Panel builders join thousands of pairs of copper wires in control cabinets and junction boxes, often where only a narrow 15 mm rail fits. They need a miniature through terminal block: one wire in at each side, the blocks standing in a row. The wireman must be able to push in a solid or ferruled wire with one hand and no tool, release it with a small screwdriver, and never retighten it. He must also be able to probe the circuit, link neighbouring blocks with our comb jumpers, number each block, and clip it on or off the rail from the front.

We expect to sell 2,000,000 a year in a crowded market, so this is a cheap product and every piece and assembly step counts. We have press, spring-forming, moulding, screw-making, turning, die-casting and plating shops, automatic assembly, and the usual trade suppliers. Row accessories can be drawn to suit the block.

| Need | Target or limit |
|---|---|
| Pitch in the row | 5.2 mm, fixed by the jumpers |
| Length across the rail | at most 40 mm |
| Height above the rail | at most 35 mm |
| Mass | at most 5 g |
| Rail | IEC 60715 TH 15-5.5: 15 mm wide, 5.5 high, 1 thick |
| Wires, rigid and flexible | 0.25 to 4 mm² |
| Ferrules | to 2.5 mm², collar 4.7 mm |
| Stripped length | 10 to 12 mm |
| Current | 24 A; 300 A for 1 s |
| Voltage drop | at most 3.2 mV at 2.4 A |
| Voltage | 800 V, 8 kV impulse, pollution degree 3 |
| Temperature | to 105 °C |
| Plastics | flammability V0 |
| Pull on one wire, 1 min | 50 N on 2.5 mm², 60 N on 4 mm²; block stays on the rail |
| Tools | 3.5 × 0.5 mm blade, 2 mm probe |
| Jumper blade | 1 × 1.6 mm, the 1.6 across the block |

---

Heights are taken from the rail's base, whose lips top out at 5.5 mm.

**What 5.2 mm and 800 V leave us**

1. **Insulation distances.** 8 kV at pollution degree 3 asks for 8 mm through air. 800 V asks for 10 mm along a plastic of the best tracking group. So the live metal must stand well above the rail, and the height limit is spent from the bottom up.

2. **One side open.** Gauge B3, for rigid wires to 4 mm² and flexible ones to 2.5 mm², is 2.7 mm, so the clamp opening is 2.75 mm wide. With 0.7 mm copper walls the clamp is 4.15 mm across. Two 0.6 mm side walls would leave only 4.0 mm. The housing therefore has one back wall, and the next block's back closes the open side. An end plate closes the last block, pegged into four blind holes. Ledges on two towers at the top take the number markers. Plate and markers are not in the model yet and must be drawn before release; the last block is not fit for 800 V without its plate.

**Holding a wire without a screw**

3. **A leaf spring in a copper collar.** A screw clamp needs a tool and retightening. A tension cage needs a tool for every wire. A slanted spring leg lets the wire push past, and its cut edge then bites; pulling the wire draws the edge tighter. The spring's other leg braces on the opposite wall of the same collar, so the force loop is all metal and creep of the plastic cannot loosen it.

4. **Spring strip.** Stainless 301 in its hardest temper, 0.28 mm thick and 4.1 mm wide, fills most of the depth available. The clamping end narrows to 2.6 mm to enter the collar. The main bend is formed 5° more open, so the edge rests on the collar with a preload. I estimate 8 N on a 2.5 mm² wire, to be tested.

5. **Wires lean outward 15°.** Upright funnels would cover the tool slots: a 6.1 mm funnel centred at 11.5 mm starts 8.45 mm from the middle, and the slot runs to 9.9 mm. At 30° the funnels would reach 11.5 + 11.1 × tan 30° + 3.1 = 21 mm, a 42 mm block. At 15° a wall of about 0.45 mm remains at the deck between funnel and slot.

6. **Release.** The blade goes straight down and wedges the leg's hump inward, opening 2.75 mm. A boss inside the spring stops the leg there.

**One copper bar for everything**

7. **Section.** The bar is copper ETP, 28 × 4.5 × 0.75 mm, tinned. Its narrowest place is beside the jumper spring's 1.1 mm window: (4.5 − 1.1) × 0.75 = 2.55 mm². Strip of 0.7 mm would leave 2.38 mm², less than a 2.5 mm² wire. A fault gives 300 / 2.55 = 118 A/mm², which heats copper at 20 °C by about 80 K in one second.

8. **Collars drawn from the bar.** Separate cages would add two pieces and two joints. The clamp collars are 1.6 mm deep. Their contact walls run on to 3 mm, because a thick wire pushes the leg down and is pinched lower.

9. **Jumper.** A U-shaped spring of the same strip hangs under the bar with its legs in two windows. The blade finds a 0.59 mm gap and pushes the leg back 0.41 mm. The U ends 3.7 mm under the bar, which is 9.25 mm over the rail. Of the block's own metal, it sets the creepage.

**Closing the pockets under the collars**

10. **An insert.** The metal can only enter sideways, so the housing cannot also have fixed walls in front of the collars. A small insert is pressed in afterwards. It stands before the collars and forms a cup that surrounds and stops each wire tip. Insulation of 4.2 mm seats at about 23 mm and the cup's floor is at 12.2 mm: (23 − 12.2) / cos 15° = about 11 mm of bare wire.

**Staying on the rail**

11. **Rigid hook and moulded latch.** A steel foot would mean 2,000,000 more pieces a year and metal nearer the live parts. The latch nose hangs on a loop with two legs, so it shifts aside more than it tips. It is moulded 0.4 mm into the lip's edge, so it keeps pressing, and it reaches 1 mm under the lip.

12. **Pull on the left wire.** 60 N at 15° is 58 N up and 15.5 N sideways. The block tips about its seat on the right lip's edge, so the latch carries (58 × 20.2 − 15.5 × 13) / 14.5 = 67 N. This is the latch's worst case. The right wire loads mainly the rigid hook, though its sideways part also pushes on the latch.

**Making it**

- **Housing:** PA6 V0, injection moulded, parted at the open side. One upright slide forms every top passage, so the funnels' inner walls stand upright although the wires lean. Thick places are cored to 0.8 mm webs, which saves mass and cooling time.
- **Insert:** PA6 V0, two-plate injection mould, pegs along the draw.
- **Current bar:** blanked, collars drawn as closed troughs, lips lanced, floors punched out, rims trimmed; then tumbled and tinned.
- **Both springs:** stamped, formed and stress relieved. The clamp spring is not tumbled, as its cut edge must stay sharp.
- **Bought:** only the rail, which the panel builder buys by the metre, and the end stops, two to a row.

**Putting it together**

1. Pinch the jumper spring and hook it into the bar from below.
2. Squeeze both clamp springs and seat their legs in the collars from above.
3. Push this set sideways into the housing, the bends over their bosses.
4. Press in the insert; its square pegs crush at the corners in round holes.
5. Test continuity and insulation.
6. The user hooks the block on the rail and swings it down until it snaps. An end plate is pegged over the last block's open side, then an end stop is clamped on the rail at each end of the row.

**Check against the brief**

| Target | Verdict |
|---|---|
| Pitch | met: 5.2 mm |
| Length, height | met: 36.5 mm; 30.8 mm over the rail |
| Mass | met: 4.3 g (5.1 g with a 0.8 g slice of rail) |
| Rail | met by the hook's and latch's sizes; snap and release forces to be tested |
| Wires | rigid met for entry, gauge 2.7 mm in 2.75; push-in by hand to be tested from 0.25 mm² up; flexible missed at 4 mm², where cores over 2.75 mm do not enter |
| Ferrules, stripped length | met: the funnel opens through the side for the 4.7 mm collar; 11 mm |
| 24 A, 300 A | bar section 2.55 mm² as drawn, over the wire's 2.5; thinning of the jumper collar's walls and the contacts to be tested |
| Voltage drop | to be tested; the bar's share is under 0.4 mV |
| Voltage | clearance from the block's own metal met: 9.05 mm with the jumper spring pushed down; creepage estimated at 10.3 mm then; this, the distances from the wire tips and the impulse to be tested |
| 105 °C | to be tested |
| V0 | not shown for the thinnest walls: the grade must be rated V0 at 0.37 mm or less, for the insert's wall before the collars |
| Wire pull | 50 N to be tested; 60 N missed by my estimate until the spring is stronger |
| Block on rail at 60 N | to be tested; up to 38 MPa estimated in the latch's inner leg |
| Tools, probe, jumper | met by the passages' sizes; jumper grip to be tested |
| Cost | not costed; pieces, tooling and assembly to be worked out before release |

**Trade-offs I accept**

- A 3.05 mm opening for every flexible 4 mm² core would make the collar 4.45 mm wide and leave at most 0.15 mm for the cover in front. So I ask the buyer before the collar die is made: may flexible cores stop at 2.75 mm, or shall we try collar walls of (4.15 − 3.05) / 2 = 0.55 mm and let the leg open to 3.05 mm, which cost copper section and bend the spring further?
- Wire holding relies on the edge's bite. I estimate 1800 MPa in the spring at 50 N, so a softer temper will not do. At 60 N on 4 mm² that becomes about 1800 × 60 / 50 = 2160 MPa, above the 1900 MPa tensile strength that the temper guarantees, and even 50 N comes within about 5% of it, so before release the spring must be reshaped or made of thicker strip, then checked for lasting set at full opening, where thicker strip is stressed more, and pull-tested at 60 N; push-in may get harder.
- The left wire's pull would put an estimated 35 to 50 MPa in an inner latch leg of 0.73 mm, near the yield of damp polyamide, about 45 MPa. The leg's narrowest place is therefore 0.96 mm, measured like the 0.73 mm at the open side (the draft takes 0.09 mm off by the back), which leaves up to 50 × 0.73 / 0.96 = 38 MPa. That may pass for a minute but not as a lasting load. The price is a stiffer snap that strains the leg about a third more. A block torn off bares its live side, so before release the leg must be tested damp for the pull and dry for cracks from snapping on and off.
- The back wall thins to 0.5 mm behind the bar and 0.4 mm at the funnels.
- Thinning of the drawn collars needs a die trial.
- Along the rail only friction holds a block, so the panel builder clamps a bought end stop at each end of the row.

The shapes of the clamp spring and the clamp opening are not settled, so the model still has the 0.28 mm spring and the 2.75 mm opening.

design.py (build123d, millimetres) builds the pieces and their assembly, and ends with product, the parts list, where each made piece names the folder of its shop programs. Its other words: bodies: what moves as one, the first standing still; joins: how the copies of a body hold; joints: a tree, each at 0 in the pose drawn; after: joints that move first; holds_by: the pair that keeps a setting, or hand, or load; flexible: thin and springy; stops: copies that meet at the end of a range; order: each copy with the way it comes from, and how far; show: about six seconds of the product at work; stands: false if it is held, hung or bolted down; mounted: what a wall, door or bench holds; limbs: a latch, tab or flap that bends as part of its piece; yearly: how many are made in a year; spec: the ratings, loads, sizes and flows of such a product; tools: tool points with their payload.

FILE: design.py
"""Miniature push-in through terminal block, 2.5 mm2, 24 A, 800 V, on a sample of 15 mm rail."""
from math import cos, radians, sin, tan

from build123d import *


# The open side is y = 0. An outline lists its corners as (x, z) or (x, z, radius).
LENGTH, WIDTH, DRAFT = 36.5, 5.2, 0.5
BACK_WALL = 0.6
FLOOR = WIDTH - BACK_WALL
MID = 2.5  # middle plane of the metal parts and passages
LEAD_IN, LEAD_ANGLE, CHAMFER = 0.2, 40, 0.3

# Rail and the foot's seat on it: IEC 60715 TH 15-5.5
RAIL_W, RAIL_H, RAIL_T, RAIL_TROUGH, RAIL_R = 15, 5.5, 1, 10.5, 0.8
RAIL_X, RAIL_L = 0.4, 4.5
LATCH_GRIP = 0.4  # the latch is moulded this far into the lip's edge, and so presses on it
HOOK_X, LATCH_X = RAIL_X + RAIL_W / 2, RAIL_X - RAIL_W / 2 + LATCH_GRIP
CATCH_Z = RAIL_H - RAIL_T - 0.15
CATCH_FLAT, NOSE_DROP = 0.55, 0.2  # the nose rises as it is pushed aside; its dropped tip still finds the lip's underside
TOP = RAIL_H + 30.8
LATCH_SWING, BLOCK_SWING = 3, 6  # degrees that free the lip, and lift the catch past it

# Current bar; windows are (x from, x to, width, corner radius)
BAR_L, BAR_W, BAR_T, BAR_Z = 28, 4.5, 0.75, 18.45
BAR_Y = -0.15  # the strip's middle lies before that of the collars
WIRE_TILT = 15
COLLAR_WALL, COLLAR_R = 0.7, 0.5
CLAMP_WINDOW, CLAMP_COLLAR = (7.4, 12.3, 2.75, 0.3), 1.6  # IEC 60947-1 gauge B3, 2.7: rigid cores to 4 mm2, flexible to 2.5
LIP_X, LIP_DEPTH = 11.3, 3  # the contact wall runs on to where the thickest solid wire is pinched
DENT_X, DENT_L, DENT_DEPTH, DENT_TOP = 10.3, 1.4, 0.1, -0.25

# Leaf springs, run by run: (width, straight length, bend to the left, inside radius)
LEAF_T, KNEE_R = 0.28, 1.15  # 301 in its hardest temper, EN 10151 1.4310 +C1900, stress relieved
CLAMP_W, EDGE_W, JUMPER_W = 4.1, CLAMP_WINDOW[2] - 0.15, 3.2
CLAMP_RUNS = [(2.2, 1.55, 42, KNEE_R), (2.2, 1.6, 0, 0), (CLAMP_W, 2.05, -194, 1.45), (CLAMP_W, 0.65, 26, 3),
              (CLAMP_W, 0.4, -50, KNEE_R), (CLAMP_W, 0.45, 0, 0), (EDGE_W, 0, 39, KNEE_R), (EDGE_W, 2.97, 0, 0)]
CLAMP_X, CLAMP_Z = CLAMP_WINDOW[0] + LEAF_T / 2, 17  # tip of the fixed leg
CLAMP_HEADING = 84  # only that tip bears on the collar, so that the fixed leg flexes too
CLAMP_PRELOAD, JUMPER_PRELOAD = 5, 5  # degrees that the main bends stand further open when free
EDGE_CHAMFER = 0.3  # clears the collar's corners
LEG_X, LEG_Z, LEG_SWING = 8.3, 23.4, 26.5  # root of the clamping leg, which a blade opens by 2.75, up to the boss
U_X, U_Z, U_R, U_LEG, U_LEAN = -0.9, 14.9, 1.6, 2.1, 12  # the U's bottom keeps 10 of creepage to the rail, for 800 V
U_SWING = 6  # degrees that its right leg gives for a jumper blade
TIP_L, TIP_LEAN, TIP_Z = 0.4, 38, 19.7
ANCHOR_W, CONTACT_W = 1, 2.3  # the jumper spring's two ends
JUMPER_RUNS = [(ANCHOR_W, TIP_L, TIP_LEAN + U_LEAN, KNEE_R), (ANCHOR_W, 1, 0, 0), (JUMPER_W, U_LEG - 1, 180 - 2 * U_LEAN, U_R),
               (JUMPER_W, U_LEG - 1, 0, 0), (CONTACT_W, 1, TIP_LEAN + U_LEAN, KNEE_R), (CONTACT_W, TIP_L, 0, 0)]
KNEE = (U_R - KNEE_R) * cos(radians(U_LEAN)) + U_LEG * sin(radians(U_LEAN)) + KNEE_R + LEAF_T
TIP_X = U_X - KNEE + KNEE_R + LEAF_T - (KNEE_R + LEAF_T / 2) * cos(radians(TIP_LEAN)) + TIP_L * sin(radians(TIP_LEAN))
JUMPER_HEADING = 270 - TIP_LEAN
ANCHOR_WINDOW = (U_X - KNEE, -2, ANCHOR_W + 0.1, 0.1)
BLADE_X, BLADE_T, BLADE_W = 1.5, 1, 1.6  # the jumper's blade
JUMPER_WINDOWS = [(0.5, U_X + KNEE, CONTACT_W + 0.1, 0.1),
                  (0.7, BLADE_X + BLADE_T / 2, BLADE_W + 0.1, 0.1)]  # the spring rests on their step
JUMPER_COLLAR = 0.8

# Housing: silhouette
CHANNEL_X, CHANNEL_Z, DECK_Z, END_X = 1.8, 28.8, 30.9, 17.25
RIB_Z, RIB_PITCH, RIB_H, RIB_W = 17.4, 2, 0.5, 0.7
TOWER = [(-4.2, TOP, 0.5), (-3.3, TOP, 0.35), (-3.3, 35.7, 0.2), (-3.6, 35.6, 0.1), (-3.6, 35.05),
         (-0.8, 34, 0.3), (-0.2, 29.8, 0.5), (-0.4, CHANNEL_Z, 0.5)]
GUSSET, TOWER_FOOT = [(-7.1, DECK_Z), (-4.2, 32.9)], [(8.7, DECK_Z)]
FLANK = [(11, DECK_Z, 0.5), (12.3, 30.55), (12.7, 30.2), (14.8, 29.65), (15.3, 29.75),
         (17.3, 29.2, 0.6), (17.3, 28.1), (17.2, 27.9), (17.75, 26, 1), (17.75, 25.1, 0.5),
         (17.1, 25.1, 0.2), (16.9, 25.3, 0.2), (16.1, 25.3, 0.3), (16.1, 24.5, 0.3), (16.4, 24.1, 0.3),
         (16.4, 22, 0.3), (16.1, 21.6, 0.3), (16.1, 20.8, 0.3), (16.9, 20.8, 0.2), (17.1, 21, 0.2),
         (17.75, 21, 0.5), (17.75, 20.1, 1), (END_X, 18.3, 1)]
FOOT = [(END_X, 10.7, 0.3), (17.65, 10.1, 0.5), (17.65, 5.4, 1.2), (7.1, 0.55, 0.8), (6.15, 1, 0.5),
        (6, CATCH_Z - 0.15, 0.3), (HOOK_X, CATCH_Z, 0.15), (HOOK_X, RAIL_H), (5.3, RAIL_H), (4.3, RAIL_H + 0.1),
        (-4.2, RAIL_H + 0.1), (-5.2, RAIL_H), (-5.8, RAIL_H, 0.15), (-5.8, 6.9, 0.3), (-3.9, 8.2, 0.3),
        (-3.9, 9.7, 0.5), (-3.5, 10.6, 0.5), (-4.25, 11.95, 0.35)]
LATCH = [(-6.45, 7.5, 12), (LATCH_X, CATCH_Z, 0.15),
         (LATCH_X + CATCH_FLAT, CATCH_Z, 0.5), (-5.7, CATCH_Z - NOSE_DROP, 0.15), (-6.1, 0.7, 2.2),
         (-18.5, 0.7, 1.3), (-18.8, 4.4, 0.55), (-17.1, 4.4, 1),
         (-16.3, 4.8, 0.7), (-17.45, 9.2, 12), (-16.9, 12.1, 0.3), (-END_X, 12.5, 0.5), (-END_X, 13.4, 0.2),
         (-18, 13.8, 0.4), (-18, 14.4, 0.4), (-END_X, 14.8)]
LOOP = [(-15.9, 12.6, 0.2), (-15.4, 12.6, 0.2), (-15.4, 9.8, 1.5), (-7.7, 9.8), (-6.2, 11.4, 0.25),
        (-5.7, 11.17, 0.25), (-7.25, 8.4, 10), (-8.25, 4.3, 1.5), (-7.2, 3, 0.8), (-7.45, 1.5, 1.1),  # leaves the inner leg 0.96 at the open side, before draft
        (-15.2, 1.5, 0.5), (-15.3, 4.6, 8), (-16.5, 9.3, 10)]
FIN = [(-13.2, 10.3), (-11, 6.6, 1), (-8.8, 4.4, 0.3), (-8.35, 5.1, 0.5), (-8, 6.4, 1), (-8.05, 8.4, 0.3),
       (-8.3, 8.6), (-8.3, 9.4), (-7.9, 9.45, 0.3), (-7.5, 10.3)]
LATCH_STOP = [(-13.1, 10.3), (-10.9, 6.65, 1), (-9.5, 5.2, 0.3), (-9.15, 6.4, 0.5), (-9.9, 10.3)]  # behind the fin
FIN_T, SET_BACK = 1.6, 1.9  # the latch's inner leg passes behind the fin
SET_BACK_ZONE = [(-15, 0), (-5, 0), (-5, 5), (-6.1, 5), (-6.1, 7.3), (-4.3, 11.5), (-5.7, 11.5), (-7.5, 8),
                 (-8.55, 4), (-9, 2), (-15, 2)]
RAMP_X, RAMP_Z = (-14.3, -11.4), (11.4, 7.7)

# Housing: pockets of the open side, (outline, depth)
FOOT_POCKET = [(-3, 10.2, 0.5), (15.1, 10.2, 0.5), (15.9, 11.1, 0.3), (16.35, 11.1, 0.25), (16.35, 6.4, 0.4),
               (7.9, 2.4, 0.35), (7.5, 3.1, 0.35), (9.2, 4.1, 0.5), (9.2, 6.7, 1), (-4.5, 6.7, 0.25), (-3, 7.8, 0.5)]
LABEL_POCKET = [(-4, 21.2, 0.15), (-1.2, 21.2, 0.15), (-1.2, 27.7, 0.15), (-4, 27.7, 0.15)]
WEBBED, WEB = [(FOOT_POCKET, 2.2), (LABEL_POCKET, 2.8)], 0.8  # cored from the back too
TOWER_CORE = [(-3.6, 28.4, 0.3), (-1.1, 28.4, 0.3), (-1.1, 30.8, 0.3), (-3.6, 30.8, 0.3)]  # in the back
PORT_RECESS = [(-6.5, 30, 0.2), (-4.45, 30, 0.2), (-4.45, 27.65), (-3.5, 27.65), (-3.5, 23.8), (-5.3, 25.9, 0.5),
               (-6.5, 25.9, 0.2)]
LABEL_STEP = [(-3.9, 19.6), (-2.1, 19.6), (-2.1, 21.6), (-3.9, 21.6)]
SQUARE_POCKET = [(4.8, 27.7, 0.2), (6.8, 27.7, 0.2), (6.8, 25.85, 0.2), (5.7, 25.85, 2), (4.8, 25.25, 0.2)]
FOOT_MOUTH = [(-4.3, 8.5), (-2.5, 8.5), (-2.5, 9.4), (-4.3, 9.4)]
FIN_POCKET = [(-8, 9.35), (-9.3, 9.35, 0.5), (-10, 9.95, 0.8), (-11.4, 9.2, 0.9), (-10.2, 7.1, 3), (-8.85, 6.1, 0.35),
              (-9.2, 8.55, 0.6), (-8, 8.7)]
RELEASE_POCKET = [(-16.6, 5.5), (-16.15, 4.2, 3), (-16.1, 1.5, 0.55), (-17.3, 1.5, 0.55), (-17.3, 2.5, 0.5),
                  (-16.8, 2.8, 0.1), (-18.3, 5)]  # takes the blade that draws the latch back
POCKETS = [(PORT_RECESS, 0.5), (LABEL_STEP, 0.1), (SQUARE_POCKET, WIDTH - WEB), (FOOT_MOUTH, 1.3), (FIN_POCKET, 0.9),
           (RELEASE_POCKET, FLOOR)]
END_POCKET, END_DEPTH = [(15.4, 17.6, 0.2), (14.9, 17.8, 0.2), (14.9, 20.1, 0.5), (14.3, 20.7, 0.2), (15.55, 22.1, 0.2),
                         (15.55, 20.5, 0.3), (16.45, 19.6, 0.3)], 2.8
END_BEVEL, BEVEL_DEPTH, BEVEL_ANGLE = [(15.65, 23.3), (13.5, 20.25), (15.65, 20.25)], 1.5, 15
MARKER_LEDGE, LEDGE_DEPTH = [(-2.8, 35.2), (-3.25, 34.5, 0.3), (-3.1, 33.7, 0.2), (-2.3, 34.05, 0.5), (0, 33.15), (0, 35.2)], 3
TOWER_HOLES = [(CHANNEL_X + hand * 4.35, 32.2, 1.4) for hand in (1, -1)]  # (x, z, diameter), for an end plate's pegs
END_HOLES = [(15.85, 12.7, 1.2), (-15.85, 14.2, 1.2)]
HOLE_DEPTH = 3.5

# Housing: rooms of the metal parts and the insert
SLOT_X, SLOT_LO, SLOT_HI = BAR_L / 2 + 0.15, BAR_Z - 0.05, BAR_Z + BAR_T + 0.2
SLOT_DEPTH = MID + BAR_Y + BAR_W / 2 + 0.1
BAR_SLOT = [(-SLOT_X, SLOT_LO), (SLOT_X, SLOT_LO), (SLOT_X, SLOT_HI), (-SLOT_X, SLOT_HI)]
SLOT_RELIEF = [(12.4, 19), (13.8, 19.8, 0.3), (14, 19)]
CHAMBER = [(6.5, 19), (4.7, 21.4), (4.7, 25.2, 1.8), (7.75, 25.2, 1.6), (8.3, 24.2), (9.2, 23.1), (9.1, 22.7),
           (10.5, 21.8), (10.5, 20), (11.6, 19)]
BOSS = [(5.4, 24.5, 1.1), (7.95, 24.5, 1.25), (7.75, 21.7, 4), (8.45, 20.1, 0.4), (7.55, 19.8, 0.35), (5.4, 23, 1.2)]
COLLAR_ROOM = [(6.5, 18.8), (6.5, 17), (12.8, 17), (13.3, 18.8)]
TIP_ROOMS = [[(-4, 19), (-2, 19), (-2, 20.2), (-3.6, 20.2), (-4, 19.8)], [(0, 19), (2.9, 19), (2.9, 20.2), (0, 20.2)]]
BAY = [(-14.7, 17.7, 1.2), (-14.7, 11, 0.6), (-7.6, 11, 0.4), (-6.45, 12.3, 0.4), (-3.6, 12.3, 1.2), (-2.95, 11, 0.3),
       (14.7, 11, 0.6), (14.7, 17.7, 1.2)]
ISLAND = [(-6.4, 18), (-6.4, 12.05), (-3.75, 12.05), (-3.15, 11.3), (-2.6, 12.7, 0.5), (6.4, 12.7, 1.5), (6.4, 18)]
ISLAND_CORE = [(-5.8, 15.75, 0.2), (-3.85, 15.75, 0.2), (-4.05, 16.85, 0.2), (-5.8, 16.85, 0.2)]
U_FLOOR, U_STOP = U_Z - 0.35, U_Z + 0.3  # hold the spring as a jumper is pushed in and pulled out
U_ROOM = [(-3.75, 18.8), (-2.95, U_FLOOR, 1.5), (2.3, U_FLOOR, 0.4), (2.3, 17.2), (2.95, 17.2),
          (2.95, 18.8)]  # takes the jumper's blade to 3.9 under the bar
U_BOSS = [(-2, 18.3), (-2, U_STOP, 1.05), (0.4, U_STOP, 1.2), (0.4, 17.1), (-0.4, 17.5), (-0.4, 18.3)]

# Housing: passages, section by section: (x, z, length, width, corner radius)
ENTRY_X, ENTRY_Z = 14.1, 30.1
MOUTH = [(0, 0.1, 6.2, 4.5, 1.9), (0, -0.8, 4.4, 3.8, 1.8)]  # along the wire
FUNNEL_WINDOW, WINDOW_DEPTH = [(15.75, 30.75), (13.7, 23.1, 0.5), (11.05, 23.8, 1), (13.1, 31.45)], 1
WINDOW_LIP = 0.4
FUNNEL = [(13.4, TOP + 1, 6.3, 4.7, 1.7), (13.4, 29, 6.1, 4.55, 1.65), (12.65, 23.3, 4.5, 4.45, 1.6),
          (11.5, 19, 2.1, *CLAMP_WINDOW[2:])]  # takes the 4.7 collar of a 2.5 mm2 ferrule, DIN 46228-4
TOOL_SLOT = [(8.85, TOP + 1, 2.2, 4, 0.2), (8.85, 30.8, 2.05, 3.85, 0.2),
             (8.7, 22.4, 1.15, 3.7, 0.2)]  # ISO 2380 screwdriver 3.5 x 0.5, with its taper
TEST_PORT = [(-5.6, TOP + 1, 2.6, 2.7, 0.4), (-5.7, 24.2, 2.1, 2.3, 0.4)]  # 2 mm probe
JUMPER_SLOT = [(CHANNEL_X, TOP + 1, 3.8, 3.7, 0.3), (CHANNEL_X, 22.5, 3.4, 3.3, 0.3),
               (BLADE_X, 20, BLADE_T + 0.3, BLADE_W + 0.3, 0.2)]

# Insert
INSERT = [(-14.35, 17.5, 1), (-14.35, 11.4, 0.5), (-7.6, 11.4, 0.5), (-6.55, 12.5, 0.5), (-3.45, 12.5, 1.3),
          (-2.9, 11.4, 0.3), (14.35, 11.4, 0.5), (14.35, 17.5, 1)]
INSERT_T = 0.8
NOTCH = [(-3.55, 18), (-3.55, 16.3, 0.9), (-1.6, 16.3, 0.9), (-1.6, 18)]
RECESS, RECESS_DEPTH = [(6.5, 18), (6.5, 16, 0.7), (15, 16), (15, 18)], 0.05
COLLAR_LAND = [(6.5, 18), (6.5, 15.2, 0.7), (15, 15.2), (15, 18)]  # keeps the bar in
WIRE_CUP = [(6.8, 16.7), (6.8, 12.5, 0.8), (7.75, 11.5, 0.8), (13.5, 11.5, 1.2), (13.5, 16.7), (12.8, 16.7),
            (12.8, 12.2, 0.5), (7.5, 12.2, 0.8), (7.5, 16.7)]  # surrounds and stops the wire's tip
CUP_SEAT, SEAT_Y = [(8.2, 10.8), (8.5, 11.4), (11.5, 11.4), (11.8, 10.8)], 1.5  # the housing takes the wire's push
PEGS, PEG_HOLE, PEG_L = [(hand * 4.9, 14.4) for hand in (1, -1)], 1.6, 2.5
PEG_CRUSH = 0.25  # square pegs in round holes: only their corners are crushed


def mirrored(corners, about=0):
    return [(2 * about - x, *rest) for x, *rest in reversed(corners)]


def both(corners, about=0):
    return [corners, mirrored(corners, about)]


def grip_ribs(count):
    levels = [RIB_Z - n * RIB_PITCH for n in range(count)]
    return [c for z in levels for c in ((END_X, z + RIB_W / 2), (END_X + RIB_H, z, 0.1), (END_X, z - RIB_W / 2))]


def side(y):
    return Plane.XZ.offset(-y)


def prism(corners, start, end, taper=DRAFT):
    """An outline drawn across the block, narrowing from y = start to y = end."""
    with BuildPart() as solid:
        with BuildSketch(side(start)):
            with BuildLine():
                FilletPolyline([c[:2] for c in corners], radius=[sum(c[2:]) for c in corners], close=True)
            make_face()
        extrude(amount=start - end)
        if taper:
            walls = solid.faces().filter_by(Plane.XZ, reverse=True)
            draft(walls, Plane((0, start, 0), z_dir=(0, end - start, 0)), taper)
    return solid.part


def passage(sections, plane=Plane((0, MID, 0))):
    with BuildPart() as solid:
        for x, z, length, width, radius in sections:
            with BuildSketch(plane.offset(z)), Locations((x, 0)):
                RectangleRounded(length, width, radius)
        loft(ruled=True)
    return solid.part


def passages():
    """The two funnel mouths, then the ways for wires, tools, probe and jumper."""
    mouths = [passage(MOUTH, Plane(Location((hand * ENTRY_X, MID, ENTRY_Z), (0, hand * WIRE_TILT, 0)))) for hand in (1, -1)]
    lip = Plane(Location((0, WINDOW_LIP, ENTRY_Z), (DRAFT - 90, 0, 0)))
    funnels = [passage(sections).split(lip) for sections in both(FUNNEL)]
    return mouths + funnels + [passage(sections) for sections in (*both(TOOL_SLOT), TEST_PORT, JUMPER_SLOT)]


def housing_body():
    """The housing's outside and back."""
    towers = GUSSET + TOWER + mirrored(TOWER, CHANNEL_X) + TOWER_FOOT
    with BuildPart() as body:
        add(prism(towers + FLANK + grip_ribs(3) + FOOT + LATCH + mirrored(FLANK + grip_ribs(2)), 0, WIDTH))
        add(prism(LOOP, 0, WIDTH, -DRAFT), mode=Mode.SUBTRACT)
        add([prism(FIN, 0, FIN_T, 0), prism(LATCH_STOP, FIN_T, WIDTH)])
        for corners, depth in WEBBED:
            add(prism(corners, WIDTH, depth + WEB), mode=Mode.SUBTRACT)
        add([prism(corners, WIDTH, WEB) for corners in both(TOWER_CORE, CHANNEL_X)], mode=Mode.SUBTRACT)
    return body.part


def latch_set_back():
    """What the latch's beam and inner leg lack on the open side."""
    with BuildPart() as room:
        add(prism(SET_BACK_ZONE, 0, SET_BACK, 0))
        with BuildSketch(Plane.XY):
            Polygon((RAMP_X[0], 0), (0, 0), (0, SET_BACK), (RAMP_X[1], SET_BACK), align=None)
        extrude(amount=TOP, mode=Mode.INTERSECT)
        with BuildSketch(Plane.YZ):
            Polygon((0, 0), (SET_BACK, 0), (SET_BACK, RAMP_Z[1]), (0, RAMP_Z[0]), align=None)
        extrude(amount=-END_X, mode=Mode.INTERSECT)
    return room.part


def make_housing():
    pockets = WEBBED + POCKETS + [(c, LEDGE_DEPTH) for c in both(MARKER_LEDGE, CHANNEL_X)]
    pockets += [(BAR_SLOT, SLOT_DEPTH)] + [(c, WINDOW_DEPTH) for c in both(FUNNEL_WINDOW)]
    pockets += [(c, FLOOR) for c in (U_ROOM, *TIP_ROOMS, *both(ISLAND_CORE))]
    pockets += [(c, FLOOR) for room in (SLOT_RELIEF, CHAMBER, COLLAR_ROOM) for c in both(room)]
    for corners, (_, z, d) in zip(both(END_POCKET), END_HOLES):  # each ends above its hole
        pockets.append(([(corners[0][0], z + d, 0.1), *corners, (corners[-1][0], z + d, 0.1)], END_DEPTH))
    with BuildPart() as housing:
        add(housing_body())
        add(latch_set_back(), mode=Mode.SUBTRACT)
        add(prism(BAY, 0, FLOOR), mode=Mode.SUBTRACT)
        add(prism(ISLAND, FLOOR, INSERT_T) - prism(U_ROOM, INSERT_T + LEAD_IN, INSERT_T, -LEAD_ANGLE))
        add([prism(corners, FLOOR, SEAT_Y) for corners in both(CUP_SEAT)])
        add([prism(corners, 0, depth) for corners, depth in pockets], mode=Mode.SUBTRACT)
        add([prism(corners, 0, BEVEL_DEPTH, BEVEL_ANGLE) for corners in both(END_BEVEL)], mode=Mode.SUBTRACT)
        add([prism(corners, LEAD_IN, 0, -LEAD_ANGLE) for corners in (BAR_SLOT, *both(CHAMBER))], mode=Mode.SUBTRACT)
        add(passages(), mode=Mode.SUBTRACT)
        add(prism(U_BOSS, FLOOR, INSERT_T))
        chamfer(housing.edges(Select.LAST).group_by(Axis.Y)[0], LEAD_IN)
        add([prism(corners, FLOOR, 0) for corners in both(BOSS)])
        chamfer(housing.edges(Select.LAST).group_by(Axis.Y)[0], CHAMFER)
        for x, z, d in TOWER_HOLES + END_HOLES:
            with Locations(side(0)), Locations((x, z)):
                CounterSinkHole(d / 2, d / 2 + CHAMFER, HOLE_DEPTH, 90)
        with Locations(side(INSERT_T)), Locations(*PEGS):
            Hole(PEG_HOLE / 2, PEG_L + 0.5)
    return housing.part


def make_insert():
    collar_face = MID - CLAMP_WINDOW[2] / 2 - COLLAR_WALL
    with BuildPart() as insert:
        add(prism(INSERT, 0, INSERT_T))
        add(prism(NOTCH, INSERT_T, 0), mode=Mode.SUBTRACT)
        for corners in both(RECESS):
            add(prism(corners, 0, RECESS_DEPTH), mode=Mode.SUBTRACT)
        for corners in both(COLLAR_LAND):
            add(prism(corners, INSERT_T, collar_face), mode=Mode.SUBTRACT)
        for corners in both(WIRE_CUP):
            add(prism(corners, collar_face, FLOOR - 0.1))
        with BuildSketch(side(INSERT_T)), Locations(*PEGS):
            RegularPolygon((PEG_HOLE + PEG_CRUSH) / 2, 4, rotation=45)
        extrude(amount=-PEG_L)
        chamfer(insert.edges(Select.LAST).group_by(Axis.Y)[-1], LEAD_IN)
    return insert.part


def window(size, depth, tilt=0, grow=0):
    """A window's plug from the bar's top to depth below the bar; its outer end leans by tilt."""
    x0, x1, width, radius = size
    x0, x1, slope = x0 - grow, x1 + grow / cos(radians(tilt)), tan(radians(tilt))
    with BuildPart() as plug:
        with BuildSketch(Plane.XZ):
            Polygon((x0, -depth), (x1 - depth * slope, -depth), (x1 + BAR_T * slope, BAR_T), (x0, BAR_T), align=None)
        extrude(amount=width / 2 + grow, both=True)
        fillet(plug.edges().group_by(Axis.Z)[1], radius + grow)
    return plug.part


def throat(size, depth, tilt):
    """The inside of a collar, with its rounded mouth."""
    with BuildPart() as room:
        add(window(size, depth, tilt))
        with Locations((size[0], 0, BAR_T + 0.5)):
            Box(BAR_L / 2, 2 * BAR_W, 1)
        fillet(room.faces().filter_by(Plane.XY).sort_by(Axis.Z)[1].inner_wires()[0].edges(), COLLAR_R)
    return room.part


COLLARS = [(Rot(Z=turn), CLAMP_WINDOW, LIP_DEPTH, WIRE_TILT) for turn in (0, 180)]
COLLARS += [(Rot(), size, JUMPER_COLLAR, 0) for size in JUMPER_WINDOWS]


def dents():
    """The coined flats on the clamp collars' sides."""
    with BuildPart() as flats:
        with BuildSketch(Plane.XY.offset(DENT_TOP)), GridLocations(2 * DENT_X, CLAMP_WINDOW[2] + 2 * COLLAR_WALL, 2, 2):
            Rectangle(DENT_L, 2 * DENT_DEPTH)
        extrude(amount=-LIP_DEPTH)
    return flats.part


def make_current_bar():
    with BuildPart() as bar:
        with BuildSketch(), Locations((0, BAR_Y)):
            RectangleRounded(BAR_L, BAR_W, 0.2)
        extrude(amount=BAR_T)
        add([turn * window(size, depth, tilt, COLLAR_WALL) for turn, size, depth, tilt in COLLARS])
        for turn, size, depth, tilt in COLLARS:
            add(turn * throat(size, depth, tilt), mode=Mode.SUBTRACT)
        add([window(ANCHOR_WINDOW, 0), dents()], mode=Mode.SUBTRACT)
        with BuildSketch(Plane.XZ), Locations((0, -LIP_DEPTH)):  # the collars' rims, rising from the lips
            Trapezoid(2 * LIP_X, LIP_DEPTH - CLAMP_COLLAR, 45, align=(Align.CENTER, Align.MIN))
        extrude(amount=BAR_W, both=True, mode=Mode.SUBTRACT)
    return bar.part


def leaf(runs, heading):
    """Spring strip bent in the XZ plane, starting from the origin."""
    at, way = Vector(), Vector(1, 0).rotate(Axis.Z, heading)
    with BuildPart() as strip:
        for width, length, angle, radius in runs:
            with BuildSketch(Plane(at, x_dir=(0, 0, 1), z_dir=way)):
                Rectangle(width, LEAF_T)
            with BuildLine():
                if length:
                    at = Line(at, at + way * length) @ 1
                if angle:
                    at = JernArc(at, way, radius + LEAF_T / 2, angle).end_of_arc
            sweep()
            way = way.rotate(Axis.Z, angle)
    return strip.part.rotate(Axis.X, 90)


def make_clamp_spring():
    with BuildPart() as spring:
        add(leaf(CLAMP_RUNS, CLAMP_HEADING))
        chamfer(spring.faces().sort_by(Axis.X)[-1].edges().sort_by(SortBy.LENGTH)[:2], EDGE_CHAMFER)
    return spring.part


def make_jumper_spring():
    with BuildPart() as spring:
        add(leaf(JUMPER_RUNS, JUMPER_HEADING))
    return spring.part


def make_rail():
    web, lip = (RAIL_TROUGH - RAIL_T) / 2, RAIL_H - RAIL_T / 2
    half = [(web, RAIL_T / 2), (web, lip), (RAIL_W / 2, lip)]
    with BuildPart() as rail:
        with BuildLine(Plane.XZ):
            FilletPolyline(*mirrored(half), *half, radius=RAIL_R + RAIL_T / 2)
        with BuildSketch(Plane.YZ.offset(-RAIL_W / 2)), Locations((0, lip)):
            Rectangle(RAIL_L, RAIL_T)
        sweep()
    return rail.part


if __name__ == "__main__":
    clamp_spring = make_clamp_spring()
    assembly = Compound(children=[
        Location((0, 0, 0)) * make_housing(),  # Housing-1
        Location((0, MID, BAR_Z)) * make_current_bar(),  # Current bar-1
        Location((CLAMP_X, MID, CLAMP_Z)) * clamp_spring,  # Clamp spring-1
        Location((-CLAMP_X, MID, CLAMP_Z), (0, 0, 180)) * clamp_spring,  # Clamp spring-2
        Location((TIP_X, MID, TIP_Z)) * make_jumper_spring(),  # Jumper spring-1
        Location((0, 0, 0)) * make_insert(),  # Insert-1
        Location((RAIL_X, WIDTH / 2, 0)) * make_rail(),  # Rail-1
    ])

CLAMPS = [("right clamp", "Clamp spring-1", 1), ("left clamp", "Clamp spring-2", -1)]
product = {
    "name": "Miniature through terminal block",
    "yearly": 2000000,
    "pieces": {
        "Housing": {"folder": "housing", "material": "PA6 V0", "finish": "#2b96d6 plastic"},
        "Current bar": {"folder": "current_bar", "material": "copper ETP", "finish": "tin"},
        # The springs are not coated: their colour is the straw tint of stress relief.
        "Clamp spring": {"folder": "clamp_spring", "material": "stainless spring steel 301",
                         "finish": "#e9bf7e stainless steel", "flexible": True},
        "Jumper spring": {"folder": "jumper_spring", "material": "stainless spring steel 301",
                          "finish": "#e9bf7e stainless steel", "flexible": True},
        "Insert": {"folder": "insert", "material": "PA6 V0", "finish": "#adb1af plastic"},
        # The rail is sold by the metre; this is a slice of it.
        "Rail": {"bought": "top-hat rail IEC 60715 TH 15-5.5", "material": "steel DC01", "finish": "zinc steel", "grams": 0.8},
    },
    "bodies": {"rail": ["Rail-1"],
               "block": ["Housing-1", "Current bar-1", "Clamp spring-1", "Clamp spring-2", "Jumper spring-1", "Insert-1"]},
    "joins": [["Insert-1", "Housing-1", "press"]],
    # There is no pivot: past this range the hook slides out as the block tilts on, and at 18 degrees it comes off.
    # Along the rail only the latch's friction holds it, a few newtons; a row has end stops
    "joints": [{"name": "swing", "type": "hinge", "on": "rail", "moves": "block", "at": [HOOK_X, MID, RAIL_H],
                "axis": [0, 1, 0], "range": [0, BLOCK_SWING], "after": {"latch": LATCH_SWING},
                "holds_by": ["latch", "Rail-1"]}],
    "limbs": [
        *[{"name": name, "of": copy, "box": [[LEG_X - CLAMP_X - LEAF_T, -CLAMP_W, 0], [BAR_L / 2, CLAMP_W, LEG_Z - CLAMP_Z]],
           "at": [hand * LEG_X, MID, LEG_Z], "axis": [0, hand, 0], "range": [0, LEG_SWING]} for name, copy, hand in CLAMPS],
        {"name": "jumper contact", "of": "Jumper spring-1", "box": [[U_X - TIP_X, -JUMPER_W, -TIP_Z], [BAR_L / 2, JUMPER_W, 1]],
         "at": [U_X, MID, U_Z], "axis": [0, -1, 0], "range": [0, U_SWING]},
        {"name": "latch", "of": "Housing-1", "box": [[-LENGTH, -1, 0], [-5.5, WIDTH + 1, RAIL_H]],
         "at": [LATCH_X + CATCH_FLAT, MID, TOP], "axis": [0, 1, 0], "range": [0, LATCH_SWING]}],
    "stops": [{"joint": "swing", "at": 0, "between": ["Housing-1", "Rail-1"]},
              {"joint": "jumper contact", "at": 0, "between": ["jumper contact", "Current bar-1"]},
              *[{"joint": name, "at": at, "between": [name, stop]} for name, *_ in CLAMPS
                for at, stop in ((0, "Current bar-1"), (LEG_SWING, "Housing-1"))]],
    "order": [
        {"put": ["Housing-1"]},
        {"group": "contact set", "steps": [  # the springs are pinched as they go in
            {"put": ["Current bar-1"]},
            {"put": ["Jumper spring-1"], "from": [0, 0, -1], "travel": 5},
            {"put": ["Clamp spring-1", "Clamp spring-2"], "from": [0, 0, 1], "travel": 5}]},
        {"put": ["@contact set"], "from": [0, -1, 0], "travel": 8},
        {"put": ["Insert-1"], "from": [0, -1, 0], "travel": 8},
        {"put": ["Rail-1"], "from": [0, 1, 0], "travel": 8}],  # the user hooks the block on and swings it down until it snaps
    "show": [{"move": {"right clamp": LEG_SWING, "left clamp": LEG_SWING, "jumper contact": U_SWING}, "seconds": 1},
             {"move": {"right clamp": 0, "left clamp": 0, "jumper contact": 0}, "seconds": 1},
             {"move": {"latch": LATCH_SWING}, "seconds": 1}, {"move": {"swing": BLOCK_SWING}, "seconds": 1},
             {"move": {"swing": 0}, "seconds": 1}, {"move": {"latch": 0}, "seconds": 1}],
    "stands": False, "mounted": ["Rail-1"],  # a whole rail is screwed down through slots, which the slice lacks
    # Size and mass include the rail's slice; the loads are the test pull on a 4 mm2 wire, one at a time, IEC 60947-1.
    # The voltages hold once a neighbour or an end plate covers the open side; neither is drawn
    "spec": {"size": [LENGTH, WIDTH, TOP], "volts": 800, "amps": 24, "hz": 50, "ka": 0.3, "bil_kv": 8, "watts_lost": 0.77,
             "grams": 5.1, "mates": [["Housing-1", "IEC 60715 TH15 foot"], ["Rail-1", "IEC 60715 TH15"]],
             "loads": [{"on": "Current bar-1", "newtons": 60, "at": [hand * CLAMP_WINDOW[1], MID, BAR_Z],
                        "way": [hand * sin(radians(WIRE_TILT)), 0, cos(radians(WIRE_TILT))]} for *_, hand in CLAMPS],
             "swap": {"pull": [0, 0, 1], "grip": "Housing-1", "release": "latch", "live": False, "tools": True}},
}
